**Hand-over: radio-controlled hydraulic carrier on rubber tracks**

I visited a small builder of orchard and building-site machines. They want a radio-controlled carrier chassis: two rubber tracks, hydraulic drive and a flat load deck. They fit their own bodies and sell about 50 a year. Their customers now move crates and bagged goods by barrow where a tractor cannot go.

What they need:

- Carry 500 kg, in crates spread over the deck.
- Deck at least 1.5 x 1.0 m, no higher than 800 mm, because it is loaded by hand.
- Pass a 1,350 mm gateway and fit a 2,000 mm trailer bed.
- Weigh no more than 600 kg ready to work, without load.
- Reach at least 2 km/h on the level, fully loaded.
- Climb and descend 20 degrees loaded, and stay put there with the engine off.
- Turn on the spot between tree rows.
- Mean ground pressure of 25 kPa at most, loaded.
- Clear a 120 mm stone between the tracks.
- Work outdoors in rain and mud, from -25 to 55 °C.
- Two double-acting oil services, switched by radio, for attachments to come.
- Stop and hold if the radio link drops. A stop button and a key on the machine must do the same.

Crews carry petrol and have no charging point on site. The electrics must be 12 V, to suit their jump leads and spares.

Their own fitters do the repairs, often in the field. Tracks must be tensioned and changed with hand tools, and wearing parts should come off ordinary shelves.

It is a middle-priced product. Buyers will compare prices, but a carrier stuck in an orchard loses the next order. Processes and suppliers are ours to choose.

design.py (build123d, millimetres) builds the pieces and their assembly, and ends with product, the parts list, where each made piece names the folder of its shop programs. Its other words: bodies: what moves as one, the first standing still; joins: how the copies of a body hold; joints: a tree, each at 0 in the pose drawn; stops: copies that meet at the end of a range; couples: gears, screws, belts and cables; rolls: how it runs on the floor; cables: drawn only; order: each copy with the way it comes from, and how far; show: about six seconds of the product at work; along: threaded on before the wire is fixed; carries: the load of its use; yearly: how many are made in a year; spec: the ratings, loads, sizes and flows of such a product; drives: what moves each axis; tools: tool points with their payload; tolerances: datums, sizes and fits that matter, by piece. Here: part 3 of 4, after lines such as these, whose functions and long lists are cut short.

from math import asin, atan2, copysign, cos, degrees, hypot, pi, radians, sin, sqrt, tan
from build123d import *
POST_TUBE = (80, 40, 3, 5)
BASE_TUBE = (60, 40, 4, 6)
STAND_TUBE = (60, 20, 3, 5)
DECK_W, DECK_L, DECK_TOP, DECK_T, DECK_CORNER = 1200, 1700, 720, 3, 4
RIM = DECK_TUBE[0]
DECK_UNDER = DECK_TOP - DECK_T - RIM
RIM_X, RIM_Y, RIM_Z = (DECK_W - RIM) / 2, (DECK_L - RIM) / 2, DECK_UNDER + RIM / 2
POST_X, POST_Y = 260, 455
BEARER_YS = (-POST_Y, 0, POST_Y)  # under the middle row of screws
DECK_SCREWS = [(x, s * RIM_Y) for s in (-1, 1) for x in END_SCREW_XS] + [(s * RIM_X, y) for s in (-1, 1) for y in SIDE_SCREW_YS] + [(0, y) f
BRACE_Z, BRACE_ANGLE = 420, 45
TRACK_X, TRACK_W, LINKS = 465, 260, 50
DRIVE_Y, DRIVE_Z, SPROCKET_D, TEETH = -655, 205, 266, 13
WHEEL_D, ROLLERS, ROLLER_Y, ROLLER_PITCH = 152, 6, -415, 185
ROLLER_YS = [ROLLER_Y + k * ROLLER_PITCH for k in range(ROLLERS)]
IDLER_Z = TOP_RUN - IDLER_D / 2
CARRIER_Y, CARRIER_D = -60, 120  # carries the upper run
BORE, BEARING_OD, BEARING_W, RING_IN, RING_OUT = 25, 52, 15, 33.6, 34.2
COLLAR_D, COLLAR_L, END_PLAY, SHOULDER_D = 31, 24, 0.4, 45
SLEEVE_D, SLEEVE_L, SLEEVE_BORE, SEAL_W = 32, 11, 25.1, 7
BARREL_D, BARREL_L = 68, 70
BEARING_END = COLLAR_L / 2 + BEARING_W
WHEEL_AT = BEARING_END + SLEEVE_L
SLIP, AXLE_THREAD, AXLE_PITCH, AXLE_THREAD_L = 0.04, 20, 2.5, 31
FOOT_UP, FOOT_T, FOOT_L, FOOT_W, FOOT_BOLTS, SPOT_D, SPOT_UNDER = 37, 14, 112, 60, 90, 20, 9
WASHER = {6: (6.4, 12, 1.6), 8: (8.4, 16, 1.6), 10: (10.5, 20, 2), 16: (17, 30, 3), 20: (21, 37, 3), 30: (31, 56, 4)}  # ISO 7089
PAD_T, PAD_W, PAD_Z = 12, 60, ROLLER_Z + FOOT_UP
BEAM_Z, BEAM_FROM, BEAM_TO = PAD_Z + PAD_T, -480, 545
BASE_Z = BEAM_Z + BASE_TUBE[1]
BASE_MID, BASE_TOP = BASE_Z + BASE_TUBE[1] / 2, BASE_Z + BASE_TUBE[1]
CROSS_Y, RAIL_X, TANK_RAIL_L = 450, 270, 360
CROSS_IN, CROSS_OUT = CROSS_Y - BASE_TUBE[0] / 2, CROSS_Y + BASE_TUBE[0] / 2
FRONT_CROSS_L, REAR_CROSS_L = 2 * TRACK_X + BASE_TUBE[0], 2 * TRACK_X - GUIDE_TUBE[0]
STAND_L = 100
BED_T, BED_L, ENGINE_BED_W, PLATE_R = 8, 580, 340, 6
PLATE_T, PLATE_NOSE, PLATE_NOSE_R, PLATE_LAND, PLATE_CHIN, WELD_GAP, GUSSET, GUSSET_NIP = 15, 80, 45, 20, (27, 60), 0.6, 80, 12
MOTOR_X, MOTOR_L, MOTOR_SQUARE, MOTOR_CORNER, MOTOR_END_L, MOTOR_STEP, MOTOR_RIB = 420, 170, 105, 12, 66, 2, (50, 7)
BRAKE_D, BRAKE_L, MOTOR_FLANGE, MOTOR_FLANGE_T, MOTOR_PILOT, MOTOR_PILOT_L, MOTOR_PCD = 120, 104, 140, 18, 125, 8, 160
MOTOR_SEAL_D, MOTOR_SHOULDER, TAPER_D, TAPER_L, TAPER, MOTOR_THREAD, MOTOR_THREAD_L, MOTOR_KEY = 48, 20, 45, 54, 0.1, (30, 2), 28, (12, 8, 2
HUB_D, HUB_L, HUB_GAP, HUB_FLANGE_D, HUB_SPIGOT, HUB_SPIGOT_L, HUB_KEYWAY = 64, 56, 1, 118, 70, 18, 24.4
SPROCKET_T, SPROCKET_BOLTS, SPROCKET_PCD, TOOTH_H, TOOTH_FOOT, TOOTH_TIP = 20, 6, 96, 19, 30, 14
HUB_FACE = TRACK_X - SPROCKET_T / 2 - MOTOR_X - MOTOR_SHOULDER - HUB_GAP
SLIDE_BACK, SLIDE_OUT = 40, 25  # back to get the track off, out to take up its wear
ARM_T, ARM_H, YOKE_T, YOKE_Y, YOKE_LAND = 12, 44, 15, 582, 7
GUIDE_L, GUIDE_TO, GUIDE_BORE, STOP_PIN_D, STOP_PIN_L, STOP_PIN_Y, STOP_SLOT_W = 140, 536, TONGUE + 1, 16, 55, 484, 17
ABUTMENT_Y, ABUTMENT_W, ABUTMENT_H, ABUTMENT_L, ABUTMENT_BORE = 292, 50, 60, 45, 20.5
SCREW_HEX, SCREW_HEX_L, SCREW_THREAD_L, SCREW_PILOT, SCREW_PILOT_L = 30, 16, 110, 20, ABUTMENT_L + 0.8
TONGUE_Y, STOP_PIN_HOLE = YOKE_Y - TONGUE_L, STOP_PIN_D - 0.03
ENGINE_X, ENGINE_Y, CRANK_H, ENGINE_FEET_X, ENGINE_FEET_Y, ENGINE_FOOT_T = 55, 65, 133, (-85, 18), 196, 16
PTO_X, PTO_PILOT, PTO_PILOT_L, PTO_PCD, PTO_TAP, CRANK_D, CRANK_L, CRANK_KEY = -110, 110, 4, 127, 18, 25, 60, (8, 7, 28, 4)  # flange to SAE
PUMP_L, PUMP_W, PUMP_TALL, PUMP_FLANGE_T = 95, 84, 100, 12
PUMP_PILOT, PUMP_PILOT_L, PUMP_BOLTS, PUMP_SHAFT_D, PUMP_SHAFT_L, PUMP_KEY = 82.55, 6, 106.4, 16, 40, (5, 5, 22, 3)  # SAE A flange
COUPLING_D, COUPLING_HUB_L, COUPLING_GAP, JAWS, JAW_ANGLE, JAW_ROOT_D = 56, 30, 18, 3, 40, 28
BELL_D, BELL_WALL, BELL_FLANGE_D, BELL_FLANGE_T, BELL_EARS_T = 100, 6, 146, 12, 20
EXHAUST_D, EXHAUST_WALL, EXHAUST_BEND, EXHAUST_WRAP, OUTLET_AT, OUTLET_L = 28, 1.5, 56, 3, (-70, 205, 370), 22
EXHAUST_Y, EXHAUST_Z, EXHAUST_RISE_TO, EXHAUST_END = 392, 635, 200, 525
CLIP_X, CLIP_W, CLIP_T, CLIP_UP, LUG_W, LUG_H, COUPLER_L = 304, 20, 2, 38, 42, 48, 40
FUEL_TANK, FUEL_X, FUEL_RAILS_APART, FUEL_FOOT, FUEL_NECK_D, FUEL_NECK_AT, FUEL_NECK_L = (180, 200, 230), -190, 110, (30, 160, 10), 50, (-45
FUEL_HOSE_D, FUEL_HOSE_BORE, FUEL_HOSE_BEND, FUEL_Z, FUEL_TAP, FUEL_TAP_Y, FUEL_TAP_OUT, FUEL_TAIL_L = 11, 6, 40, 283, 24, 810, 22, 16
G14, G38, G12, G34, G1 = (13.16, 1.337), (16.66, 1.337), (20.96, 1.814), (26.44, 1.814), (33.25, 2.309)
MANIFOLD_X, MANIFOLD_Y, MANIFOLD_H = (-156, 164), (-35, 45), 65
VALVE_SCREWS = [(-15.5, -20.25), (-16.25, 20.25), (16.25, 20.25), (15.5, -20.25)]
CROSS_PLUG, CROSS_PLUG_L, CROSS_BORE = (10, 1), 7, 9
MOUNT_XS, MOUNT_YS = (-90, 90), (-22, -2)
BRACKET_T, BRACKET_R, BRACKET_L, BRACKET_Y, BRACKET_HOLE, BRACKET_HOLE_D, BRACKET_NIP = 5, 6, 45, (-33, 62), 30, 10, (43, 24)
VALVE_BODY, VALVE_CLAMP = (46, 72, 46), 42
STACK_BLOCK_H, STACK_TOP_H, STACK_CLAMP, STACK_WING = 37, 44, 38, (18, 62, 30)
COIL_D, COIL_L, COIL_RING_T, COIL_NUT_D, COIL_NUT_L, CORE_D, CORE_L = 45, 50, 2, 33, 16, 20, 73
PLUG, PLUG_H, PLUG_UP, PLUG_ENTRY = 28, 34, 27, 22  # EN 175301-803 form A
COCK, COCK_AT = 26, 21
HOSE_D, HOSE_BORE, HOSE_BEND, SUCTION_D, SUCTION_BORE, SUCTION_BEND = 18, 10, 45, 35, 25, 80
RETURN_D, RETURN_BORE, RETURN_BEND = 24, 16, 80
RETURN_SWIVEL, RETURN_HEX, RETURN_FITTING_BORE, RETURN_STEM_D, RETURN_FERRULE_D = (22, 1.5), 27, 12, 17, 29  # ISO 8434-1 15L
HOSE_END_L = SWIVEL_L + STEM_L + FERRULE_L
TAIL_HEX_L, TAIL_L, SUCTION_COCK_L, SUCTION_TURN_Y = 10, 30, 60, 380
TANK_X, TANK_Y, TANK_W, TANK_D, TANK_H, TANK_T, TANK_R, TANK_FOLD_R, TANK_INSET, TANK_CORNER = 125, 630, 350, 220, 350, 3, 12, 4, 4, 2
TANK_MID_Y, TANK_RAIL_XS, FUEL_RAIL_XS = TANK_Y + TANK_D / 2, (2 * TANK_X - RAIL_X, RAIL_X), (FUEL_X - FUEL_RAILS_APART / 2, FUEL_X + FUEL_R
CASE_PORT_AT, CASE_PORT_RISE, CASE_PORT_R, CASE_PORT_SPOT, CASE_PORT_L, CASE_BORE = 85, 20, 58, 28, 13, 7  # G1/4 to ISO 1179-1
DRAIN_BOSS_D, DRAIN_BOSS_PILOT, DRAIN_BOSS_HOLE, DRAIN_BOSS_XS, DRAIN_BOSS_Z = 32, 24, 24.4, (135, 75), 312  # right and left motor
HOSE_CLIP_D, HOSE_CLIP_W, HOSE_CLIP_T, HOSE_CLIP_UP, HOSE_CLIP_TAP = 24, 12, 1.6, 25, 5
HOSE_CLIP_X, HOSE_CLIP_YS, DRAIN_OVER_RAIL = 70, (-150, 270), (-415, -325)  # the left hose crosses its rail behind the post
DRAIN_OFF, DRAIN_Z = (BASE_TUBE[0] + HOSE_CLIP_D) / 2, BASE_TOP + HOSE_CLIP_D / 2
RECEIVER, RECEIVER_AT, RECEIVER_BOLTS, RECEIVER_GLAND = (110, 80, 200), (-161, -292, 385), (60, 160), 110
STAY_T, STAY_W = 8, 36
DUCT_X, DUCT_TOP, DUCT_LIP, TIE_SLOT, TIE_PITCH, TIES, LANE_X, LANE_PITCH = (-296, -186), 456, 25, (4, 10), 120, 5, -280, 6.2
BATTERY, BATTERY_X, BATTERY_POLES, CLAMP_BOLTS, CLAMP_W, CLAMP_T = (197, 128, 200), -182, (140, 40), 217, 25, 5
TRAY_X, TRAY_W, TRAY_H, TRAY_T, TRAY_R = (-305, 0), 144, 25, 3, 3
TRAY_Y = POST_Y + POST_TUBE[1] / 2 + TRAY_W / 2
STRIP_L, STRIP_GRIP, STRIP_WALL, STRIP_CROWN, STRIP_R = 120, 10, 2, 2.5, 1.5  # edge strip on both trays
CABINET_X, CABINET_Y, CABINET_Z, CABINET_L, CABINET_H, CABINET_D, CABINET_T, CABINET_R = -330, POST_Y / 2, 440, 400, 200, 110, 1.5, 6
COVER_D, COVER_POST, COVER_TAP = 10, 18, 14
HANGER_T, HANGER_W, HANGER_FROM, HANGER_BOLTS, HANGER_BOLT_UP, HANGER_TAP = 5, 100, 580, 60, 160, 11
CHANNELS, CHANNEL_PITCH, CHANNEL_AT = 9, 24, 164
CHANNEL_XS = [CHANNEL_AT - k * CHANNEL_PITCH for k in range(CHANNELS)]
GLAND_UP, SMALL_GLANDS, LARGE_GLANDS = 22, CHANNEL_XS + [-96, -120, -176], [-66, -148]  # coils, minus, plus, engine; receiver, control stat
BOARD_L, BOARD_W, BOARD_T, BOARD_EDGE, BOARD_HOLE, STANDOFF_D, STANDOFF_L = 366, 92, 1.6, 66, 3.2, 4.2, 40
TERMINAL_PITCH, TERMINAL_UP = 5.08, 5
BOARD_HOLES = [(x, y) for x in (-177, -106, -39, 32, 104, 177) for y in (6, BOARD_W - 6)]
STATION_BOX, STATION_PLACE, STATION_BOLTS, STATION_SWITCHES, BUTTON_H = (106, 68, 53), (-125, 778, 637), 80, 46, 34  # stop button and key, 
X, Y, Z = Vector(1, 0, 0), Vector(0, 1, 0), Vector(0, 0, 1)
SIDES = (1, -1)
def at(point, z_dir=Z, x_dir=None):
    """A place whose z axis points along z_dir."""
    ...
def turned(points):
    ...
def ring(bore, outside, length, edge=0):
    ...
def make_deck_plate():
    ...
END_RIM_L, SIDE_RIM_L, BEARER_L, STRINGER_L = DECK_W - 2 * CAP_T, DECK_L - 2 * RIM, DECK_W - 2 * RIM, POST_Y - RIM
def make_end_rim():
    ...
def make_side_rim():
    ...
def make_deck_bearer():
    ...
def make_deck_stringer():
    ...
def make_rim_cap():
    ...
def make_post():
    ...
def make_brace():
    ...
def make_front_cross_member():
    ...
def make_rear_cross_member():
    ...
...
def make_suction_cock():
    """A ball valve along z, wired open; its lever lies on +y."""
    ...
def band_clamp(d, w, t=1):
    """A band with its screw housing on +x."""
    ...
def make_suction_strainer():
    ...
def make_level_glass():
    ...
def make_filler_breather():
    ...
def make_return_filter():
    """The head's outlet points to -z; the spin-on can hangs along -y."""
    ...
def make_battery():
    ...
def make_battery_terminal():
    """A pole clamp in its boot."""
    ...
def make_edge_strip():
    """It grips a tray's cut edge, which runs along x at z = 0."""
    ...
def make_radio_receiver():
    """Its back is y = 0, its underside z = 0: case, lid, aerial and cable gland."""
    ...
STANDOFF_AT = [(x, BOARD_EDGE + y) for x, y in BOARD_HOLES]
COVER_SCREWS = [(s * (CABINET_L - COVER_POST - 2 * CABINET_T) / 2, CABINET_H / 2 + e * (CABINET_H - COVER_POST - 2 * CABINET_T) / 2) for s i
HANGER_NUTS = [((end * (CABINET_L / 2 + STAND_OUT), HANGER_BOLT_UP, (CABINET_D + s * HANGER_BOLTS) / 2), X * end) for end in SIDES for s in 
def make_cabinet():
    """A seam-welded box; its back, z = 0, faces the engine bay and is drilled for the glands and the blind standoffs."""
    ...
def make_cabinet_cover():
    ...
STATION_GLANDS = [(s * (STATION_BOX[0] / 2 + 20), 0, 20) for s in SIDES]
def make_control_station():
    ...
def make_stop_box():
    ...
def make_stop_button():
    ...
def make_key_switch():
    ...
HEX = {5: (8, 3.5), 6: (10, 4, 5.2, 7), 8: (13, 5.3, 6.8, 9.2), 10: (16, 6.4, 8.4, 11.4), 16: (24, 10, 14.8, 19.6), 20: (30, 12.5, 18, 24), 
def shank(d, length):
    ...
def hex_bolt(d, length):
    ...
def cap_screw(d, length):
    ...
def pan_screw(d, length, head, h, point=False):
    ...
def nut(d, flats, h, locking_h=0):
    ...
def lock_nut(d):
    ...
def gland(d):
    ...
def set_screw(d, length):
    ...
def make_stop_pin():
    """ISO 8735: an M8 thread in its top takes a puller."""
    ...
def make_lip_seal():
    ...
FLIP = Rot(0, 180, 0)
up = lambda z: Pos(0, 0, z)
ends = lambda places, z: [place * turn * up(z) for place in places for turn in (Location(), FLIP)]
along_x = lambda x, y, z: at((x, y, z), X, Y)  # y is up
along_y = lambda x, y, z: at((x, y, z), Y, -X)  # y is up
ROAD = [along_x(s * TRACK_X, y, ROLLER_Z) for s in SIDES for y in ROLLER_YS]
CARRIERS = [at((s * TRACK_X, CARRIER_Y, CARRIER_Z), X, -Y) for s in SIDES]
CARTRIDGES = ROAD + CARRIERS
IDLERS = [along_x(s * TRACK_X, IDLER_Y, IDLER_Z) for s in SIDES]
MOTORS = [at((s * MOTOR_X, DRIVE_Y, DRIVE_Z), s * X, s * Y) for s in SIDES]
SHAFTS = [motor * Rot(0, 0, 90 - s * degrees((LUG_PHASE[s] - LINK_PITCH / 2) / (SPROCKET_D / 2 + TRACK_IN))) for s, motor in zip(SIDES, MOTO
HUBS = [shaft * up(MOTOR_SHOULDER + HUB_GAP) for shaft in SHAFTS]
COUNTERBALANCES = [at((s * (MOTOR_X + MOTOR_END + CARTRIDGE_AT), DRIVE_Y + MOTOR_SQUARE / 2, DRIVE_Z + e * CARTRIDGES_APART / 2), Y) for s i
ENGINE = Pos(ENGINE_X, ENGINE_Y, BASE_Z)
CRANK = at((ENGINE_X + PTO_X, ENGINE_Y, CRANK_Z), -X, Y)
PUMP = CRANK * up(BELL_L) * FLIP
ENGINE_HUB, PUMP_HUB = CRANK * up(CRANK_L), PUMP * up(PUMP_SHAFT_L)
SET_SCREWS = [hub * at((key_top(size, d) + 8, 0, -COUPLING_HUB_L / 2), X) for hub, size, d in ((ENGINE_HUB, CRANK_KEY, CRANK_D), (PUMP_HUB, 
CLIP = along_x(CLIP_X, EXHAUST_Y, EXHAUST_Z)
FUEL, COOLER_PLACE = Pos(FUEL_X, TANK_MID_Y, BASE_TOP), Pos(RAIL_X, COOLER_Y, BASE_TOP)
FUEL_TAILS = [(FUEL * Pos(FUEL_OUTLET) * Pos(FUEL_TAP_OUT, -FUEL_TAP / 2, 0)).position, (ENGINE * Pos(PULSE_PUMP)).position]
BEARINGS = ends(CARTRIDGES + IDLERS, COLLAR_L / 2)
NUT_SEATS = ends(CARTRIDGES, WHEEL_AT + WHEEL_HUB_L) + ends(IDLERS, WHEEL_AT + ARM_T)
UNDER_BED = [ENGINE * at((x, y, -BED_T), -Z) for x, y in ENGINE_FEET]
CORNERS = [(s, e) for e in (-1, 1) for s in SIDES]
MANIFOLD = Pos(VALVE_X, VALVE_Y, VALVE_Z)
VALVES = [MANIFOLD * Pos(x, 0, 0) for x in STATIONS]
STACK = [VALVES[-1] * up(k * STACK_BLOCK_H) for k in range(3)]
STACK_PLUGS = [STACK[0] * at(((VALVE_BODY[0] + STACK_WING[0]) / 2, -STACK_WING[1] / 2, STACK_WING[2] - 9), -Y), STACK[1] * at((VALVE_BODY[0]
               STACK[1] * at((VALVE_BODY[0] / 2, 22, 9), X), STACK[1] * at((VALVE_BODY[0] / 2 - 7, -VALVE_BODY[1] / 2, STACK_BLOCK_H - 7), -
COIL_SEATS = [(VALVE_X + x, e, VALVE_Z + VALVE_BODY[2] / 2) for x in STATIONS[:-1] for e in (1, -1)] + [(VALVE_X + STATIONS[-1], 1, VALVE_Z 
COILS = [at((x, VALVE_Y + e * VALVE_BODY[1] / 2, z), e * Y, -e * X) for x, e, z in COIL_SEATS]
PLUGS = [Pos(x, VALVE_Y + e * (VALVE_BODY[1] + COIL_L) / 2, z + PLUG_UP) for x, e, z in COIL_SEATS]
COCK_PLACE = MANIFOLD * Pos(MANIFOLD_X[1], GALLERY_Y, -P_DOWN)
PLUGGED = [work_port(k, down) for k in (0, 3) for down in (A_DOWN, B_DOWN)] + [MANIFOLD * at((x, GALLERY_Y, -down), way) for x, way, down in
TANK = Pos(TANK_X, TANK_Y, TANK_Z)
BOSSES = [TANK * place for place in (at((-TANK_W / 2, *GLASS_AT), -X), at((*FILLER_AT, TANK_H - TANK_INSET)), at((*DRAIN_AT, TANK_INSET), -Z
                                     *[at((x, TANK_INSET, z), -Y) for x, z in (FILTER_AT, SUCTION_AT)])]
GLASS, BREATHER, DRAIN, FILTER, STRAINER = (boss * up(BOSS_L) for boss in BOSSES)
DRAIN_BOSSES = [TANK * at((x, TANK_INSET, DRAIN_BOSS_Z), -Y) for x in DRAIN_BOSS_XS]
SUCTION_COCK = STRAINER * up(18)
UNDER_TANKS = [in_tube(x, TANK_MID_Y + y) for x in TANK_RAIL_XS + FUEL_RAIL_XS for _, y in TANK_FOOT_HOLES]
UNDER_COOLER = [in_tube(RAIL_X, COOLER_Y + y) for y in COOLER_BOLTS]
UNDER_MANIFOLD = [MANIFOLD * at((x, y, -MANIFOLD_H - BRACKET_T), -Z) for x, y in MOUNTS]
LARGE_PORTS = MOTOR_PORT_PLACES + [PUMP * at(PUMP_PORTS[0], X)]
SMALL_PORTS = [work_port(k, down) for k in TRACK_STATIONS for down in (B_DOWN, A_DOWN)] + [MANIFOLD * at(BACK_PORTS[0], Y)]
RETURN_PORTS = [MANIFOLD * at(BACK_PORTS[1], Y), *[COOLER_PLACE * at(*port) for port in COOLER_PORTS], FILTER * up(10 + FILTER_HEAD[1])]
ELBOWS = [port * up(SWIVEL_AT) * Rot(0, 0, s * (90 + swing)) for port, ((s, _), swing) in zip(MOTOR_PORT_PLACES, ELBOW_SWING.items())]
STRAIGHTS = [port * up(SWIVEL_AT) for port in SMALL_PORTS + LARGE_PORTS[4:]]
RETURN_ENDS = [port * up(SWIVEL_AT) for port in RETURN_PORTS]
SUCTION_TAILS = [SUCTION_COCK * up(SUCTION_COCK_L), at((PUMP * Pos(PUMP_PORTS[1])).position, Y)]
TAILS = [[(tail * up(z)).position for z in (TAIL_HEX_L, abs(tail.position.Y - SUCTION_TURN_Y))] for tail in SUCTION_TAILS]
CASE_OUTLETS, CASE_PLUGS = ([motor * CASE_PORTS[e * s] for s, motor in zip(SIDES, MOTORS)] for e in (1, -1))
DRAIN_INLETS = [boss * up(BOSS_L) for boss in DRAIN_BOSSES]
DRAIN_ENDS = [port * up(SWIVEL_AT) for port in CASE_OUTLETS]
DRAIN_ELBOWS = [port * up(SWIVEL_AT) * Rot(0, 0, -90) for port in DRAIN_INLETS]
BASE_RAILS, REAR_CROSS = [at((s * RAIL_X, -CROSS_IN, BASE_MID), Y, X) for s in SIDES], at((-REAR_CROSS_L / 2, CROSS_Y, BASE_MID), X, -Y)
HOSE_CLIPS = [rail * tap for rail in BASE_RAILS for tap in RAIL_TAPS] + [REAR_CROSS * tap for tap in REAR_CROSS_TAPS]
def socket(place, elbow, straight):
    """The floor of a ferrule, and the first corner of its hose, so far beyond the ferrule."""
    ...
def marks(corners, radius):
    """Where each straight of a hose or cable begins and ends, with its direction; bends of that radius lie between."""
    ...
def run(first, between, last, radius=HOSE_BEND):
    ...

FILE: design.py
def drain_run(k, between):
    """A case drain rises from its motor, passes outside the front post, runs level through the corners (x, y) between, and rises to the tank."""
    climb = (DRAIN_Z - DRAIN_ENDS[k].position.Z) / sin(radians(CASE_PORT_RISE)) - HOSE_END_L
    top = socket(DRAIN_ELBOWS[k], True, 0)[0]
    level = [(SIDES[k] * (RAIL_X + DRAIN_OFF), -CROSS_Y), *between, (top.X, top.Y)]
    return run(socket(DRAIN_ENDS[k], False, climb), [(x, y, DRAIN_Z) for x, y in level], [top])


RUNS = {  # each hose's corners and the radius of its bends
    "Right front hose": run(socket(ELBOWS[0], True, 55), [], socket(STRAIGHTS[0], False, 48), 55),
    "Right rear hose": run(socket(ELBOWS[1], True, 42), [], socket(STRAIGHTS[1], False, 36)),
    "Left front hose": run(socket(ELBOWS[2], True, 34), [], socket(STRAIGHTS[2], False, 72)),
    "Left rear hose": run(socket(ELBOWS[3], True, 25), [], socket(STRAIGHTS[3], False, 32)),
    "Pressure hose": run(socket(STRAIGHTS[4], False, 70), [], socket(STRAIGHTS[5], False, 70), 90),
    "Right drain hose": drain_run(0, [(RAIL_X + DRAIN_OFF, CROSS_OUT)]),
    "Left drain hose": drain_run(1, [(-RAIL_X - DRAIN_OFF, DRAIN_OVER_RAIL[0]), (DRAIN_OFF - RAIL_X, DRAIN_OVER_RAIL[1]),
                                     (DRAIN_OFF - RAIL_X, CROSS_Y - HOSE_CLIP_UP), (TANK_X + DRAIN_BOSS_XS[1], CROSS_Y - HOSE_CLIP_UP)]),
    "Return hose": run(socket(RETURN_ENDS[0], False, RETURN_ENDS[1].position.Y - RETURN_ENDS[0].position.Y - HOSE_END_L), [], socket(RETURN_ENDS[1], False, 115), RETURN_BEND),
    "Cooler hose": run(socket(RETURN_ENDS[2], False, 300), [], socket(RETURN_ENDS[3], False, 65), RETURN_BEND),
    "Suction hose": run(TAILS[0], [], TAILS[1], SUCTION_BEND),
    "Petrol hose": run([FUEL_TAILS[0], FUEL_TAILS[0] - Y * 150], [(-45, 600, FUEL_Z), (-45, 330, FUEL_Z)], [FUEL_TAILS[1], FUEL_TAILS[1] + Y * 70], FUEL_HOSE_BEND)}


def cut_length(corners, radius):
    straights = marks(corners, radius)
    return round(sum((end - start).length for start, end, _ in straights) + sum(radius * radians(a[2].get_angle(b[2])) for a, b in zip(straights, straights[1:])))


def hose(corners, radius, d=HOSE_D, bore=HOSE_BORE):
    straights = marks(corners, radius)
    with BuildPart() as part:
        for (start, end, way), following in zip(straights, [s[2] for s in straights[1:]] + [None]):
            pivot = way.cross(following).normalized() if following else None
            for point in (start, end) if following else (start,):
                with BuildSketch(Plane(point, x_dir=pivot, z_dir=way)):
                    Circle(d / 2)
                    Circle(bore / 2, mode=Mode.SUBTRACT)
                if point is start:
                    extrude(amount=(end - start).length)
                else:
                    revolve(axis=Axis(end + pivot.cross(way) * radius, pivot), revolution_arc=way.get_angle(following))
    return part.part


def make_right_front_hose():
    return hose(*RUNS["Right front hose"])


def make_right_rear_hose():
    return hose(*RUNS["Right rear hose"])


def make_left_front_hose():
    return hose(*RUNS["Left front hose"])


def make_left_rear_hose():
    return hose(*RUNS["Left rear hose"])


def make_pressure_hose():
    return hose(*RUNS["Pressure hose"])


def make_right_drain_hose():
    return hose(*RUNS["Right drain hose"])


def make_left_drain_hose():
    return hose(*RUNS["Left drain hose"])


def make_return_hose():
    return hose(*RUNS["Return hose"], RETURN_D, RETURN_BORE)


def make_cooler_hose():
    return hose(*RUNS["Cooler hose"], RETURN_D, RETURN_BORE)


def make_suction_hose():
    return hose(*RUNS["Suction hose"], SUCTION_D, SUCTION_BORE)


def make_petrol_hose():
    return hose(*RUNS["Petrol hose"], FUEL_HOSE_D, FUEL_HOSE_BORE)


CABINET = at((CABINET_X, CABINET_Y, CABINET_Z), -X, -Y)  # y is up
BOARD = CABINET * Pos(0, BOARD_EDGE, STANDOFF_L)
outside = lambda xs: [CABINET * at((x, GLAND_UP, 0), -Z) for x in xs]
inside = lambda xs: [CABINET * Pos(x, GLAND_UP, CABINET_T) for x in xs]

HANGER_HOLES = [CABINET * at(*nut) * up(HANGER_T) for nut in HANGER_NUTS]
HALF_TURNS = (Location(), Rot(0, 0, 180))  # idler end, drive end
STATION, STOP_BOX = [turn * along_y(*STATION_PLACE) for turn in HALF_TURNS]
SWITCHES = [STATION * Pos(s * STATION_SWITCHES / 2, 0, STATION_BOX[2]) for s in (-1, 1)]
BATTERY_Z = BASE_TOP + TRAY_T
BATTERY_TOP = BATTERY_Z + BATTERY[2]
POLES = [at((BATTERY_X + s * BATTERY_POLES[0] / 2, TRAY_Y - BATTERY_POLES[1], BATTERY_TOP), Z, -s * X) for s in SIDES]
# Edge strips: under the petrol hose on both lips of the battery tray, and under the starter cable and the engine's lead where they leave the cable tray
STRIPS = [*[Pos(TRAY_X[1] - STRIP_L / 2, TRAY_Y + s * (TRAY_W - TRAY_T) / 2, BASE_TOP + TRAY_H) for s in SIDES],
          at((DUCT_X[1], ENGINE_Y + (STARTER_STUD[1] + ENGINE_SOCKET[1]) / 2, DUCT_TOP - TRAY_T / 2), X)]
SCREW_TAILS = [at((s * TRACK_X, ABUTMENT_Y - SCREW_PILOT_L, IDLER_Z), -Y) for s in SIDES]

if __name__ == "__main__":
    copies = lambda shape, places: [place * shape for place in places]
    assembly = Compound(children=[
        *copies(make_track_beam(), [along_y(s * TRACK_X, BEAM_FROM, BEAM_Z + BASE_TUBE[1] / 2) for s in SIDES]),  # Track beam
        *copies(make_roller_pad(), [Pos(s * TRACK_X, sum(ROLLER_YS) / ROLLERS, PAD_Z) for s in SIDES]),  # Roller pad
        *copies(make_carrier_stand(), [along_y(s * TRACK_X, CARRIER_Y - STAND_L / 2, BASE_Z + STAND_TUBE[1] / 2) for s in SIDES]),  # Carrier stand
        *copies(make_carrier_pad(), [Pos(s * TRACK_X, CARRIER_Y, BASE_Z + STAND_TUBE[1]) for s in SIDES]),  # Carrier pad
        *copies(make_guide_packer(), [Pos(s * TRACK_X, GUIDE_TO - GUIDE_L, BASE_Z) for s in SIDES]),  # Guide packer
        *copies(make_fork_guide(), [along_y(s * TRACK_X, GUIDE_TO - GUIDE_L, IDLER_Z) for s in SIDES]),  # Fork guide
        *copies(make_abutment(), [along_y(s * TRACK_X, ABUTMENT_Y - ABUTMENT_L, IDLER_Z) for s in SIDES]),  # Abutment
        along_x(-FRONT_CROSS_L / 2, -CROSS_Y, BASE_MID) * make_front_cross_member(),  # Front cross member-1
        REAR_CROSS * make_rear_cross_member(),  # Rear cross member-1
        *copies(make_motor_plate(), [along_x(x, DRIVE_Y, DRIVE_Z) for x in (MOTOR_X, -MOTOR_X - PLATE_T)]),  # Motor plate
        *copies(make_gusset(), [at((s * MOTOR_X, -CROSS_OUT, BASE_MID - s * BED_T / 2), s * Z, -s * X) for s in SIDES]),  # Gusset
        *copies(make_knee_plate(), [at((s * (TRACK_X - BASE_TUBE[0] / 2), CROSS_IN + BASE_TUBE[3] + (1 + s) * PLATE_T / 2, BASE_Z), -s * Y, -s * X) for s in SIDES]),  # Knee plate
        *copies(make_base_rail(), BASE_RAILS),  # Base rail
        *copies(make_tank_rail(), [at((x, CROSS_OUT, BASE_MID), Y, X) for x in TANK_RAIL_XS + FUEL_RAIL_XS]),  # Tank rail
        Pos(0, ENGINE_Y, BASE_Z - BED_T) * make_engine_bed(),  # Engine bed-1
        *copies(make_bed_rib(), [at((-BED_RIB_L / 2, ENGINE_Y + s * BED_RIB_Y, BASE_MID), X, -s * Z) for s in SIDES]),  # Bed rib
        *copies(make_post(), [at((s * POST_X, e * POST_Y, BASE_TOP), Z, -e * X) for s, e in CORNERS]),  # Post
        *copies(make_brace(), [at((s * (POST_X + POST_TUBE[0] / 2), e * POST_Y, BRACE_Z), Z + s * X, Z - s * X) for s, e in CORNERS]),  # Brace
        *copies(make_deck_bearer(), [along_x(-BEARER_L / 2, y, RIM_Z) for y in BEARER_YS]),  # Deck bearer
        *copies(make_deck_stringer(), [along_y(s * POST_X, (e * POST_Y - STRINGER_L) / 2, RIM_Z) for s, e in CORNERS]),  # Deck stringer
        *copies(make_side_rim(), [along_y(s * RIM_X, -SIDE_RIM_L / 2, RIM_Z) for s in SIDES]),  # Side rim
        *copies(make_end_rim(), [along_x(-END_RIM_L / 2, e * RIM_Y, RIM_Z) for e in (-1, 1)]),  # End rim
        *copies(make_rim_cap(), [at((s * END_RIM_L / 2, e * RIM_Y, RIM_Z), s * X) for s, e in CORNERS]),  # Rim cap
        *copies(make_valve_bracket(), [MANIFOLD * Pos(x - BRACKET_HOLE, 0, -MANIFOLD_H) for x in MOUNT_XS]),  # Valve bracket
        at((-POST_X, DUCT_FROM, BASE_TOP), -Y) * make_receiver_stay(),  # Receiver stay-1
        Pos(DUCT_X[0], DUCT_FROM, DUCT_TOP) * make_cable_tray(),  # Cable tray-1
        *copies(make_cabinet_hanger(), [at((CABINET_X - CABINET_D / 2, y, HANGER_FROM), -Y) for y in (RIM / 2 + HANGER_T, POST_Y - RIM / 2)]),  # Cabinet hanger
        at((POST_X + RIM / 2, EXHAUST_Y - CLIP_T, EXHAUST_Z + CLIP_UP), -Y) * make_exhaust_lug(),  # Exhaust lug-1
        *copies(make_station_bracket(), [turn * Pos(*STATION_PLACE[:2], DECK_UNDER) for turn in HALF_TURNS]),  # Station bracket
        Pos(0, TRAY_Y, BASE_TOP) * make_battery_tray(),  # Battery tray-1
        up(DECK_TOP - DECK_T) * make_deck_plate(),  # Deck plate-1
        *copies(pan_screw(6.3, 19, 12, 5.2, True), [Pos(x, y, DECK_TOP) for x, y in DECK_SCREWS]),  # Deck screw
        *copies(make_roller_housing(), CARTRIDGES),  # Roller housing
        *copies(make_roller_shaft(), CARTRIDGES),  # Roller shaft
        *copies(ring(BORE, RING_IN, BEARING_W), BEARINGS),  # Bearing inner ring
        *copies(ring(RING_OUT, BEARING_OD, BEARING_W), BEARINGS),  # Bearing outer ring
        *copies(make_seal_sleeve(), ends(CARTRIDGES + IDLERS, BEARING_END)),  # Seal sleeve
        *copies(make_lip_seal(), ends(CARTRIDGES + IDLERS, BARREL_L / 2 - SEAL_W)),  # Lip seal
        *copies(make_road_wheel(), ends(ROAD, WHEEL_AT)),  # Road wheel
        *copies(make_carrier_wheel(), ends(CARRIERS, WHEEL_AT)),  # Carrier wheel
        *copies(ring(*WASHER[20]), NUT_SEATS),  # Axle washer
        *copies(lock_nut(20), [seat * up(WASHER[20][2]) for seat in NUT_SEATS]),  # Axle nut
        *copies(cap_screw(10, 20), [place * at((s * FOOT_BOLTS / 2, FOOT_UP - SPOT_UNDER, 0), -Y) for place in CARTRIDGES for s in SIDES]),  # Roller screw, thread lock
        *copies(make_idler(), IDLERS),  # Idler
        *copies(make_idler_axle(), IDLERS),  # Idler axle
        *copies(make_idler_spacer(), [place * up(-COLLAR_L / 2) for place in IDLERS]),  # Idler spacer
        *copies(make_fork_arm(), [place * up(z) for place in IDLERS for z in (WHEEL_AT, -WHEEL_AT - ARM_T)]),  # Fork arm
        *copies(make_fork_yoke(), [along_y(s * TRACK_X, YOKE_Y, IDLER_Z) for s in SIDES]),  # Fork yoke
        *copies(make_fork_tongue(), [along_y(s * TRACK_X, TONGUE_Y, IDLER_Z) for s in SIDES]),  # Fork tongue
        *copies(make_stop_pin(), [Pos(s * TRACK_X, STOP_PIN_Y, IDLER_Z - STOP_PIN_L / 2) for s in SIDES]),  # Stop pin
        *copies(make_tension_screw(), [along_y(s * TRACK_X, ABUTMENT_Y, IDLER_Z) for s in SIDES]),  # Tension screw
        *copies(nut(20, HEX[20][0], 10), [at((s * TRACK_X, TONGUE_Y, IDLER_Z), -Y) for s in SIDES]),  # Tension lock nut
        *copies(ring(*WASHER[16]), SCREW_TAILS),  # Tail washer
        *copies(lock_nut(16), [place * up(WASHER[16][2]) for place in SCREW_TAILS]),  # Tail nut
        *copies(make_track_motor(), MOTORS),  # Track motor
        *copies(make_motor_brake(), MOTORS),  # Motor brake
        *copies(make_counterbalance_valve(), COUNTERBALANCES),  # Counterbalance valve
        *copies(make_motor_shaft(), SHAFTS),  # Motor shaft
        *copies(key(MOTOR_KEY, TAPER_D), [shaft * up(MOTOR_KEY_AT) for shaft in SHAFTS]),  # Motor key
        *copies(cap_screw(12, 35), [motor * Pos(x, y, -MOTOR_FLANGE_T) * FLIP for motor in MOTORS for x, y in MOTOR_BOLTS]),  # Motor screw, thread lock
        *copies(make_sprocket_hub(), HUBS),  # Sprocket hub
        *copies(make_sprocket(), [hub * up(HUB_FACE) for hub in HUBS]),  # Sprocket
        *copies(hex_bolt(10, 30), [hub * Pos(x, y, HUB_FACE + SPROCKET_T) for hub in HUBS for x, y in SPROCKET_BOLT_AT]),  # Sprocket bolt, thread lock
        *copies(ring(*WASHER[30]), [hub * up(HUB_L) for hub in HUBS]),  # Hub washer
        *copies(lock_nut(30), [hub * up(HUB_L + WASHER[30][2]) for hub in HUBS]),  # Hub nut
        Pos(TRACK_X, 0, 0) * make_right_track(),  # Right track-1
        Pos(-TRACK_X, 0, 0) * make_left_track(),  # Left track-1
        ENGINE * make_engine(),  # Engine-1
        CRANK * make_crankshaft(),  # Crankshaft-1
        ENGINE_HUB * up(-COUPLING_HUB_L / 2) * key(CRANK_KEY, CRANK_D),  # Crankshaft key-1
        ENGINE_HUB * make_engine_hub(),  # Engine hub-1
        ENGINE_HUB * make_coupling_spider(),  # Coupling spider-1
        CRANK * make_bell_housing(),  # Bell housing-1
        *copies(cap_screw(8, 25), [CRANK * Pos(x, y, BELL_FLANGE_T) for x, y in PTO_BOLTS]),  # Bell screw, thread lock
        PUMP * make_gear_pump(),  # Gear pump-1
        PUMP * make_pump_shaft(),  # Pump shaft-1
        PUMP_HUB * up(-COUPLING_HUB_L / 2) * key(PUMP_KEY, PUMP_SHAFT_D),  # Pump key-1
        PUMP_HUB * make_pump_hub(),  # Pump hub-1
        *copies(set_screw(5, 8), SET_SCREWS),  # Hub set screw, thread lock
        *copies(cap_screw(10, 30), [PUMP * Pos(x, y, -PUMP_FLANGE_T) * FLIP for x, y in PUMP_BOLT_AT]),  # Pump screw, thread lock
        *copies(ring(*WASHER[10]), UNDER_BED),  # Bed washer
        *copies(hex_bolt(10, 40), [place * up(WASHER[10][2]) for place in UNDER_BED]),  # Engine bolt
        *copies(lock_nut(10), [ENGINE * Pos(x, y, ENGINE_FOOT_T) for x, y in ENGINE_FEET]),  # Engine nut
        Location() * make_exhaust_pipe(),  # Exhaust pipe-1
        Location() * make_exhaust_wrap(),  # Exhaust wrap-1
        at(OUTLET, Y, Z) * band_clamp(EXHAUST_D, COUPLER_L, 1.5),  # Exhaust coupler-1
        CLIP * make_exhaust_clip(),  # Exhaust clip-1
        CLIP * at((CLIP_T, CLIP_UP, 0), X) * hex_bolt(8, 12),  # Clip bolt, thread lock-1
        FUEL * make_petrol_tank(),  # Petrol tank-1
        FUEL * at(Vector(FUEL_NECK_AT) + FUEL_NECK_WAY * FUEL_NECK_L, FUEL_NECK_WAY) * make_petrol_cap(),  # Petrol cap-1
        FUEL * Pos(FUEL_OUTLET) * make_petrol_tap(),  # Petrol tap-1
        Location() * make_petrol_hose(),  # Petrol hose-1
        *copies(band_clamp(FUEL_HOSE_D, 8), [at(tail + way * FUEL_TAIL_L / 2, way, Z) for tail, way in zip(FUEL_TAILS, (-Y, Y))]),  # Petrol hose clamp
        *copies(make_edge_strip(), STRIPS),  # Edge strip
        COOLER_PLACE * make_oil_cooler(),  # Oil cooler-1
        *copies(cap_screw(8, 12), UNDER_COOLER),  # Cooler screw, thread lock
        MANIFOLD * make_manifold(),  # Manifold-1
        *copies(make_valve_body(), VALVES[:-1]),  # Directional valve
        STACK[0] * make_relief_block(),  # Relief valve-1
        STACK[1] * make_pilot_block(),  # Relief pilot-1
        *copies(make_stack_plug(), STACK_PLUGS),  # Stack plug
        STACK[2] * make_unloading_body(),  # Unloading valve-1
        *copies(make_cartridge_cap(), [place * at((x, -VALVE_BODY[1] / 2, STACK_BLOCK_H / 2), -Y) for place, x in zip(STACK, (-4, -4, 0))]),  # Cartridge cap
        *copies(make_core_tube(), COILS),  # Core tube
        *copies(make_valve_coil(), COILS),  # Valve coil
        *copies(ring(CORE_D, COIL_D, COIL_RING_T, 0.5), [coil * up(COIL_L) for coil in COILS]),  # Coil end ring
        *copies(make_coil_nut(), [coil * up(COIL_L + COIL_RING_T) for coil in COILS]),  # Coil nut
        *copies(make_coil_plug(), PLUGS),  # Coil plug
        *copies(make_plug_cap(), [plug * at((0, -PLUG / 2 - 5, PLUG_ENTRY), -Y) for plug in PLUGS]),  # Plug cap
        *copies(cap_screw(5, 50), [valve * Pos(x, y, VALVE_CLAMP) for valve in VALVES[:-1] for x, y in VALVE_SCREWS]),  # Valve screw
        *copies(cap_screw(5, 120), [STACK[2] * Pos(x, y, STACK_CLAMP) for x, y in VALVE_SCREWS]),  # Stack screw
        *copies(port_plug(CROSS_PLUG, 0, CROSS_PLUG_L), [MANIFOLD * at(mouth, Y) for mouth in CROSS_MOUTHS]),  # Drilling plug
        *copies(make_flow_regulator(), [MANIFOLD * at(mouth, Y, X) for mouth in REGULATOR_MOUTHS]),  # Flow regulator
        *copies(port_plug(G38, 22), PLUGGED),  # Port plug
        COCK_PLACE * make_gauge_cock(),  # Gauge cock-1
        COCK_PLACE * Pos(COCK_AT, 0, COCK / 2 + 3) * make_cock_knob(),  # Cock knob-1
        COCK_PLACE * at((COCK_AT, COCK / 2 + 4, 0), Y, Z) * make_test_coupling(),  # Test coupling-1
        *copies(ring(*WASHER[8]), UNDER_MANIFOLD),  # Manifold washer
        *copies(hex_bolt(8, 20), [place * up(WASHER[8][2]) for place in UNDER_MANIFOLD]),  # Manifold bolt, thread lock
        *copies(cap_screw(8, 12), UNDER_TANKS),  # Tank screw, thread lock
        *copies(adaptor(G12, 27), LARGE_PORTS),  # Large adaptor
        *copies(adaptor(G38, 22), SMALL_PORTS + DRAIN_INLETS),  # Small adaptor
        *copies(adaptor(G14, 19, bore=CASE_BORE), CASE_OUTLETS),  # Drain adaptor
        *copies(port_plug(G14, 18), CASE_PLUGS),  # Case plug
        *copies(hose_end(True), ELBOWS + DRAIN_ELBOWS),  # Hose elbow
        *copies(hose_end(False), STRAIGHTS),  # Hose end
        *copies(hose_end(False), DRAIN_ENDS),  # Drain hose end
        RETURN_PORTS[0] * adaptor(G38, 24, RETURN_SWIVEL),  # Small return adaptor-1
        *copies(adaptor(G12, 27, RETURN_SWIVEL, RETURN_FITTING_BORE), RETURN_PORTS[1:]),  # Large return adaptor
        *copies(make_return_hose_end(), RETURN_ENDS),  # Return hose end
        Location() * make_right_front_hose(),  # Right front hose-1
        Location() * make_right_rear_hose(),  # Right rear hose-1
        Location() * make_left_front_hose(),  # Left front hose-1
        Location() * make_left_rear_hose(),  # Left rear hose-1
        Location() * make_pressure_hose(),  # Pressure hose-1
        Location() * make_right_drain_hose(),  # Right drain hose-1
        Location() * make_left_drain_hose(),  # Left drain hose-1
        *copies(make_hose_clip(), HOSE_CLIPS),  # Hose clip
        *copies(hex_bolt(HOSE_CLIP_TAP, 10), [clip * up(HOSE_CLIP_T) for clip in HOSE_CLIPS]),  # Hose clip bolt, thread lock
        Location() * make_return_hose(),  # Return hose-1
        Location() * make_cooler_hose(),  # Cooler hose-1
        Location() * make_suction_hose(),  # Suction hose-1
        SUCTION_COCK * make_suction_cock(),  # Suction cock-1
        *copies(make_suction_tail(), SUCTION_TAILS),  # Suction tail
        *copies(band_clamp(SUCTION_D, 12), [tail * up(TAIL_HEX_L + TAIL_L / 2) for tail in SUCTION_TAILS]),  # Hose clamp
        TANK * make_tank_shell(),  # Tank shell-1
        TANK * make_tank_wrapper(),  # Tank wrapper-1
        *copies(make_tank_boss(), BOSSES),  # Tank boss
        *copies(make_drain_boss(), DRAIN_BOSSES),  # Drain boss
        *copies(make_tank_foot(), [Pos(x, TANK_MID_Y, BASE_TOP) for x in TANK_RAIL_XS]),  # Tank foot
        STRAINER * make_suction_strainer(),  # Suction strainer-1
        GLASS * make_level_glass(),  # Level glass-1
        BREATHER * make_filler_breather(),  # Filler breather-1
        DRAIN * port_plug(G1, 39, 14),  # Drain plug-1
        FILTER * make_return_filter(),  # Return filter-1

        Pos(BATTERY_X, TRAY_Y, BATTERY_Z) * make_battery(),  # Battery-1
        Pos(BATTERY_X, TRAY_Y, BATTERY_TOP) * make_battery_clamp(),  # Battery clamp-1
        *copies(turned(shank(6, 230) + [(0, 0)]), [Pos(x, TRAY_Y, BATTERY_TOP + CLAMP_T + 11) for x, _ in TRAY_HOLES]),  # Battery rod
        *copies(lock_nut(6), [at((x, TRAY_Y, z), way) for z, way in ((BASE_TOP, -Z), (BATTERY_TOP + CLAMP_T, Z)) for x, _ in TRAY_HOLES]),  # Battery nut
        POLES[0] * make_battery_terminal(),  # Plus terminal-1
        POLES[1] * make_battery_terminal(),  # Minus terminal-1
        Pos(RECEIVER_AT) * make_radio_receiver(),  # Radio receiver-1
        *copies(hex_bolt(6, 20), [Pos(RECEIVER_AT) * at((0, STAY_T, z), Y) for z in RECEIVER_BOLTS]),  # Receiver bolt, thread lock
        *copies(hex_bolt(6, 12), HANGER_HOLES),  # Cabinet bolt, thread lock
        CABINET * make_cabinet(),  # Cabinet-1
        CABINET * up(CABINET_D + COVER_D) * FLIP * make_cabinet_cover(),  # Cabinet cover-1
        *copies(pan_screw(5, 20, 9.5, 3.7), [CABINET * Pos(x, y, CABINET_D + COVER_D) for x, y in COVER_SCREWS]),  # Cover screw, thread lock
        *copies(ring(3, STANDOFF_D, STANDOFF_L), [CABINET * Pos(x, y, 0) for x, y in STANDOFF_AT]),  # Standoff
        BOARD * make_relay_board(),  # Relay board-1
        *copies(pan_screw(3, 6, 5.6, 2.4), [BOARD * Pos(x, y, BOARD_T) for x, y in BOARD_HOLES]),  # Board screw, thread lock
        *copies(gland(12), outside(SMALL_GLANDS)),  # Small gland
        *copies(gland(16), outside(LARGE_GLANDS)),  # Large gland
        *copies(nut(12, 17, 5), inside(SMALL_GLANDS)),  # Small gland nut
        *copies(nut(16, 22, 5), inside(LARGE_GLANDS)),  # Large gland nut
        STATION * make_control_station(),  # Control station-1
        SWITCHES[0] * make_stop_button(),  # Stop button-1
        SWITCHES[1] * make_key_switch(),  # Key switch-1
        STOP_BOX * make_stop_box(),  # Stop box-1
        STOP_BOX * up(STATION_BOX[2]) * make_stop_button(),  # Stop box button-1
        *copies(hex_bolt(5, 10), [box * at((x, 0, -TRAY_T), -Z) for box in (STATION, STOP_BOX) for x, _ in STATION_HOLES]),  # Station bolt, thread lock
    ])


# ======== Words for the product's description

def n(name, *numbers):
    return [f"{name}-{k}" for k in numbers]


def all_of(name, count):
    return n(name, *range(1, count + 1))


def pair(name, k):
    """Both copies on axle k."""
    return n(name, 2 * k - 1, 2 * k)


def made(name, material="mild steel S235", finish="#1d1f21 paint", **more):
    return {name: {"folder": name.lower().replace(" ", "_"), "material": material, "finish": finish, **more}}


def bought(name, what, finish=None, material=None, grams=None, *threads, **more):
    given = {"finish": finish, "material": material, "grams": grams, "threads": list(threads)}
    return {name: {"bought": what, **{word: value for word, value in given.items() if value}, **more}}


def thread(male, size, start, way, length):
    return {"male": male, "d": size[0], "pitch": size[1], "from": list(Vector(start)), "to": list(Vector(start) + way * length)}


def stud(size, length):
    return thread(True, size, (0, 0, 0), -Z, length)


def put(names, way=None, travel=60, **more):
    return {"put": [names] if isinstance(names, str) else names, **({"from": [round(v, 4) for v in way], "travel": travel} if way else {}), **more}


def group(name, steps, way=None, travel=60, **more):
    return [{"group": name, "steps": steps}, put("@" + name, way, travel, **more)]


def axis_of(place):
    return place.z_axis.direction


def one_by_one(name, places, travel=30, first=1):
    """A step for each way that these copies come from."""
    ways = {}
    for k, place in enumerate(places, first):
        ways.setdefault(tuple(round(v, 4) for v in axis_of(place)), []).append(f"{name}-{k}")
    return [put(names, Vector(way), travel) for way, names in ways.items()]


def bearing(k):
    return n("Bearing inner ring", k) + n("Bearing outer ring", k)


def both_ends(k, *names):
    """The parts of axle k, each from its own end."""
    return [put(bearing(j) if name == "Bearing" else n(name, j), way, 110) for name in names for j, way in ((2 * k - 1, X), (2 * k, -X))]


def hinge(name, body, point, way=X, on="frame", **more):
    return {"name": name, "type": "hinge", "on": on, "moves": body, "at": list(point), "axis": list(way), **more}


def fits(face, *seats):
    """A piece's locating face, and its seats (diameter, z, band) about the z axis."""
    features = [{"at": [0, d / 2, z], "size": band, "ra": 1.6} for d, z, band in seats]
    return {"general": "ISO 2768-mK", "datums": [list(face), features[0]["at"]], "features": features}


def lead(d, corners, finish="black rubber"):
    """A cable through corners, bent at each with a radius of 3.5 diameters."""
    return {"d": d, "finish": finish, "through": [["frame", [round(v, 1) for v in p], [round(v, 3) for v in way]] for *points, way in marks(corners, 3.5 * d) for p in points]}


def in_cabinet(*points):
    return [(CABINET * Pos(p)).position for p in points]


def to_terminal(lane, gland_at, terminal_at=None):
    """From a lane on the cable tray through a gland, and up to a terminal at the board's lower edge."""
    return [(lane, CABINET_Y - gland_at, GLAND_Z), *in_cabinet((gland_at, GLAND_UP, TERMINAL_Z), (terminal_at or gland_at, BOARD_EDGE + 2, TERMINAL_Z))]


def from_above(x, gland_at, terminal_at, z):
    """Down over the lanes to a gland."""
    return [(x, CABINET_Y - gland_at, z), *to_terminal(LANE_X + 10, gland_at, terminal_at)]


def coil_lead(k):
    x, y, z = (PLUGS[k] * Pos(0, PLUG / 2 + 5, PLUG_ENTRY)).position
    lane, turn, side = x + (12 if COIL_SEATS[k][1] > 0 else 30), -270 + 7 * k, LANE_X + LANE_PITCH * k
    return lead(6, [(x, y, z), (x, y + 9, z), (lane, y + 9 + 1.6 * (lane - x), z), (lane, turn, z), (DUCT_X[1] + 40, turn, GLAND_Z), (side, turn, GLAND_Z), *to_terminal(side, CHANNEL_XS[k])])


AXLES, SIDE_NAMES = range(1, len(CARTRIDGES) + 1), ("right", "left")
ROLLER_NAMES = [f"{side} roller {k}" for side in SIDE_NAMES for k in range(1, ROLLERS + 1)] + [f"{side} carrier roller" for side in SIDE_NAMES]
wheels_of = lambda k: pair("Road wheel", k) if k <= len(ROAD) else pair("Carrier wheel", k - len(ROAD))
side_of = lambda k: 1 if CARTRIDGES[k - 1].position.X > 0 else 2
TRACKS = {1: "Right track-1", 2: "Left track-1"}
IDLER_AXLES = {1: len(CARTRIDGES) + 1, 2: len(CARTRIDGES) + 2}
TURNS_BACK, TURNS_OUT = 360 * SLIDE_BACK / AXLE_PITCH, 360 * SLIDE_OUT / AXLE_PITCH
HOSES = [f"{name}-1" for name in RUNS][:-2]
HOSE_ENDS = [n("Hose elbow", k) + n("Hose end", k) for k in range(1, 5)] + [n("Hose end", 5, 6)] + [n("Drain hose end", k) + n("Hose elbow", len(ELBOWS) + k) for k in (1, 2)] + [pair("Return hose end", k) for k in (1, 2)]
COIL_PARTS = ("Core tube", "Valve coil", "Coil end ring", "Coil nut", "Coil plug", "Plug cap")
CLIP_PARTS = ("Hose clip", "Hose clip bolt, thread lock")
POLE_PLUS, POLE_MINUS = ((pole * Pos(20, 0, 12)).position for pole in POLES)
GLAND_Z, TERMINAL_Z = CABINET_Z + GLAND_UP, STANDOFF_L + BOARD_T + TERMINAL_UP
STARTER, EARTH, HARNESS = ((ENGINE * Pos(point)).position for point in (STARTER_STUD, EARTH_STUD, ENGINE_SOCKET))
RADIO_OUT = Vector(RECEIVER_AT) + Vector(RECEIVER[0] / 2 + 14, 12 - RECEIVER[1] / 2, RECEIVER_GLAND)
STOP_IN, STOP_OUT = [(box * Pos(STATION_GLANDS[1])).position for box in (STATION, STOP_BOX)]
STATION_OUT, (FAN_PLUS, FAN_MINUS, FAN_RUN) = (STATION * Pos(STATION_GLANDS[0])).position, ((COOLER_PLACE * Pos(point)).position for point in FAN_STUDS)
RADIO_LANE, STARTER_LANE, ENGINE_LANE = (LANE_X + LANE_PITCH * CHANNELS + out for out in (3, 13, 28))

WELDS = ([(f"{a}-{k}", f"{b}-{k}") for k in (1, 2) for a, b in (("Roller pad", "Track beam"), ("Carrier stand", "Track beam"), ("Carrier pad", "Carrier stand"), ("Guide packer", "Track beam"), ("Abutment", "Track beam"),
                                                                ("Fork guide", "Guide packer"), ("Gusset", "Motor plate"), ("Knee plate", "Track beam"), ("Fork tongue", "Fork yoke"))]
         + [(f"{a}-{k}", f"{b}-1") for k in (1, 2) for a, b in (("Track beam", "Front cross member"), ("Motor plate", "Front cross member"), ("Gusset", "Front cross member"), ("Valve bracket", "Front cross member"),
                                                                ("Base rail", "Front cross member"), ("Base rail", "Rear cross member"), ("Fork guide", "Rear cross member"), ("Guide packer", "Rear cross member"),
                                                                ("Knee plate", "Rear cross member"), ("Base rail", "Engine bed"), ("Bed rib", "Engine bed"), ("Tank foot", "Tank wrapper"))]
         + [(rail, "Rear cross member-1") for rail in all_of("Tank rail", 4)] + [(rail, "Battery tray-1") for rail in n("Tank rail", 1, 3, 4)]
         + [(f"Post-{k}", other) for k in range(1, 5) for other in (("Front cross member-1", "Deck bearer-1") if k < 3 else ("Rear cross member-1", "Deck bearer-3"))]
         + [(f"Brace-{k}", other) for k in range(1, 5) for other in (f"Post-{k}", "Deck bearer-1" if k < 3 else "Deck bearer-3")]
         + [(rim, other) for rim in all_of("Side rim", 2) for other in all_of("Deck bearer", 3) + all_of("End rim", 2)]
         + [(f"Deck stringer-{k}", other) for k in range(1, 5) for other in ("Deck bearer-2", "Deck bearer-1" if k < 3 else "Deck bearer-3")]
         + [(rib, rail) for rib in all_of("Bed rib", 2) for rail in all_of("Base rail", 2)]  # the top seams fill the rails' rounded corners, and are dressed flush under the cooler
         + [("Receiver stay-1", "Deck stringer-2"), ("Cable tray-1", "Receiver stay-1"), ("Cable tray-1", "Post-4"), ("Exhaust lug-1", "Deck stringer-3"), ("Station bracket-1", "End rim-2"), ("Station bracket-2", "End rim-1")]
         + [(f"Rim cap-{k}", f"End rim-{(k + 1) // 2}") for k in range(1, 5)] + [(f"Fork arm-{k}", f"Fork yoke-{(k + 1) // 2}") for k in range(1, 5)]
         + [(f"Tank boss-{k}", "Tank shell-1" if k == 1 else "Tank wrapper-1") for k in range(1, 6)] + [(boss, "Tank wrapper-1") for boss in all_of("Drain boss", 2)]
         + [("Tank shell-1", "Tank wrapper-1"), ("Receiver stay-1", "Base rail-2"), ("Cabinet hanger-1", "Deck bearer-2"), ("Cabinet hanger-2", "Deck bearer-3"), ("Battery tray-1", "Post-4")])
# The bearings are 6205-2RS, greased for life, each drawn as its two rings
PRESSED = ([(part, f"Roller housing-{k}") for k in AXLES for part in pair("Lip seal", k)]
           + [(part, f"Roller shaft-{k}") for k in AXLES for part in pair("Bearing inner ring", k)]
           + [(part, f"Idler-{side}") for side, k in IDLER_AXLES.items() for part in pair("Bearing outer ring", k) + pair("Lip seal", k)]
           + [(f"Stop pin-{k}", f"Fork tongue-{k}") for k in (1, 2)] + [(part, "Cabinet-1") for part in all_of("Standoff", len(BOARD_HOLES))])

WELD_FRAME = [
    put("Front cross member-1"), put(all_of("Motor plate", 2), Z, 140), put(all_of("Gusset", 2), Z), put(all_of("Base rail", 2), Z), put("Rear cross member-1", Y),
    *[step for k, s in enumerate(SIDES, 1) for step in group(f"{SIDE_NAMES[k - 1]} beam", [
        put(f"Track beam-{k}"), put(f"Roller pad-{k}", -Z), put(n("Guide packer", k) + n("Abutment", k) + n("Carrier stand", k), Z), put(n("Fork guide", k) + n("Carrier pad", k), Z)], -Z, 120)],
    put(all_of("Tank rail", 4), Y), put(["Engine bed-1"] + all_of("Knee plate", 2), -Z), put(all_of("Bed rib", 2) + all_of("Valve bracket", 2) + all_of("Post", 4) + ["Receiver stay-1"], Z),
    put("Cable tray-1", X, 120), put("Battery tray-1", Y, 80),
    *group("deck frame", [put("Side rim-1"), put(all_of("Deck bearer", 3), -X), put("Side rim-2", -X), put(all_of("End rim", 2) + all_of("Deck stringer", 4), Z), put(n("Rim cap", 1, 3), X), put(n("Rim cap", 2, 4), -X)], Z),
    put(n("Brace", 1, 2), -Y), put(n("Brace", 3, 4), Y), put("Cabinet hanger-1", Y), put("Cabinet hanger-2", -Y), put("Exhaust lug-1", X), put(all_of("Station bracket", 2), -Z)]
# The axle nuts are drawn up to 100 N m; sealant goes under each seal sleeve
FIT_ROLLERS = [step for k in AXLES for step in group(ROLLER_NAMES[k - 1], [
    put(f"Roller shaft-{k}"), put(bearing(2 * k - 1), X, 110), put(f"Roller housing-{k}", -X, 150), put(bearing(2 * k), -X, 110), *both_ends(k, "Lip seal", "Seal sleeve"),
    *[put(wheel, way) for wheel, way in zip(wheels_of(k), (X, -X))], *both_ends(k, "Axle washer", "Axle nut")], -Z if k <= len(ROAD) else Z, 90)]
# Each fork is welded on a spacer, reamed and painted before its idler goes in
FIT_IDLERS = [step for side, k in IDLER_AXLES.items() for step in [
    *group(f"{SIDE_NAMES[side - 1]} fork", [
        put(f"Fork yoke-{side}"), put(f"Fork tongue-{side}", -Y), put(pair("Fork arm", side), Y),
        *group(f"{SIDE_NAMES[side - 1]} idler", [put(f"Idler-{side}"), put(bearing(2 * k - 1), X), put(f"Idler spacer-{side}", -X), put(bearing(2 * k), -X), *both_ends(k, "Lip seal", "Seal sleeve")], Y, 160),
        put(f"Idler axle-{side}", X, 140), *both_ends(k, "Axle washer", "Axle nut")], Y, 200)]]
FIT_SCREWS = [step for side in (1, 2) for step in group(f"{SIDE_NAMES[side - 1]} tension screw", [put(f"Tension screw-{side}"), put(f"Tension lock nut-{side}", Y, 100)], Y, 340)] + [
    put(all_of("Tail washer", 2), -Y, 30), put(all_of("Tail nut", 2), -Y, 30)]
FIT_DRIVES = [step for k, s in enumerate(SIDES, 1) for step in [
    *group(f"{SIDE_NAMES[k - 1]} motor", [put(n("Track motor", k) + n("Motor brake", k) + n("Motor shaft", k) + pair("Counterbalance valve", k)), put(f"Motor key-{k}", SHAFTS[k - 1].x_axis.direction, 20),
                                          put(f"Case plug-{k}", axis_of(CASE_PLUGS[k - 1]), 30), put(f"Drain adaptor-{k}", axis_of(CASE_OUTLETS[k - 1]), 30)], -s * X, 110),
    put(n("Motor screw, thread lock", *range(4 * k - 3, 4 * k + 1)), -s * X, 300),
    *group(f"{SIDE_NAMES[k - 1]} sprocket", [put(f"Sprocket hub-{k}"), put(f"Sprocket-{k}", s * X), put(n("Sprocket bolt, thread lock", *range(6 * k - 5, 6 * k + 1)), s * X)], s * X, 90),
    put(f"Hub washer-{k}", s * X), put(f"Hub nut-{k}", s * X), put(TRACKS[k], in_place="wound")]]  # the endless track is levered on with the idler drawn back
FIT_POWER = [
    *group("engine", [put(["Engine-1", "Crankshaft-1"]), put("Crankshaft key-1", Y, 20), put("Engine hub-1", -X), put("Hub set screw, thread lock-1", Y, 20), put("Coupling spider-1", -X),
                      put("Bell housing-1", -X, 120), put(all_of("Bell screw, thread lock", 4), -X, 30)], path=[[0, 0, 45], [0, 108, 0], [0, 0, 480]]),
    put(all_of("Bed washer", 4), -Z), put(all_of("Engine bolt", 4), -Z),
    put(n("Engine nut", 1, 3), path=[[0, 0, 30], [0, 220, 0], [0, 0, 500]]), put(n("Engine nut", 2, 4), path=[[0, 0, 30], [0, -85, 0], [0, 0, 500]]),
    *group("pump", [put(["Gear pump-1", "Pump shaft-1"]), put("Pump key-1", -Y, 20), put("Pump hub-1", X), put("Hub set screw, thread lock-2", -Y, 20)], path=[[-58, 0, 0], [0, -240, 0], [170, 0, 0], [0, 0, 450]]),
    put(all_of("Pump screw, thread lock", 2), -X, 35), put("Large adaptor-5", -Y, 30), put("Suction tail-2", Y, 30),
    *group("exhaust", [put("Exhaust pipe-1"), put("Exhaust wrap-1", in_place="wound"), put("Exhaust coupler-1", -Y, 30), put("Exhaust clip-1", X, 240)], path=[[0, 21, 0], [0, 0, -12], [640, 0, 0]]),
    put("Clip bolt, thread lock-1", Y, 15),
    *group("cooler", [put("Oil cooler-1"), put("Large return adaptor-1", -X, 30), put("Large return adaptor-2", Y, 30)], path=[[0, 0, 2], [0, -30, 0], [-100, 0, 0], [0, 0, 480]]),
    # The tank is welded, leak-tested and painted before its fittings go in
    *group("tank", [put("Tank wrapper-1"), put(all_of("Tank foot", 2), -Z), *one_by_one("Tank boss", BOSSES[1:], first=2), put(all_of("Drain boss", 2), -Y, 30), put("Tank shell-1", Y, 230), put("Tank boss-1", -X, 30),
                    put("Suction strainer-1", -Y, 140), put("Suction cock-1", -Y), put("Suction tail-1", -Y), put("Level glass-1", -X), put("Filler breather-1", Z), put("Drain plug-1", -Z),
                    put("Return filter-1", -Y), put("Large return adaptor-3", -Y), put(n("Small adaptor", 6, 7), -Y)], path=[[0, 0, 1], [0, 400, 0]]),
    put(["Petrol tank-1", "Petrol tap-1", "Petrol cap-1"], path=[[0, 0, 1], [0, 250, 0]])]
FIT_MANIFOLD = group("manifold", [
    put("Manifold-1"), put(all_of("Drilling plug", len(CROSS_MOUTHS)), Y, 20), put(all_of("Flow regulator", 2), Y, 40), *one_by_one("Port plug", PLUGGED), put(["Gauge cock-1", "Cock knob-1"], X, 30),
    put("Test coupling-1", Y, 20), put("Small return adaptor-1", Y, 30), *one_by_one("Small adaptor", SMALL_PORTS)], -Y, 220)
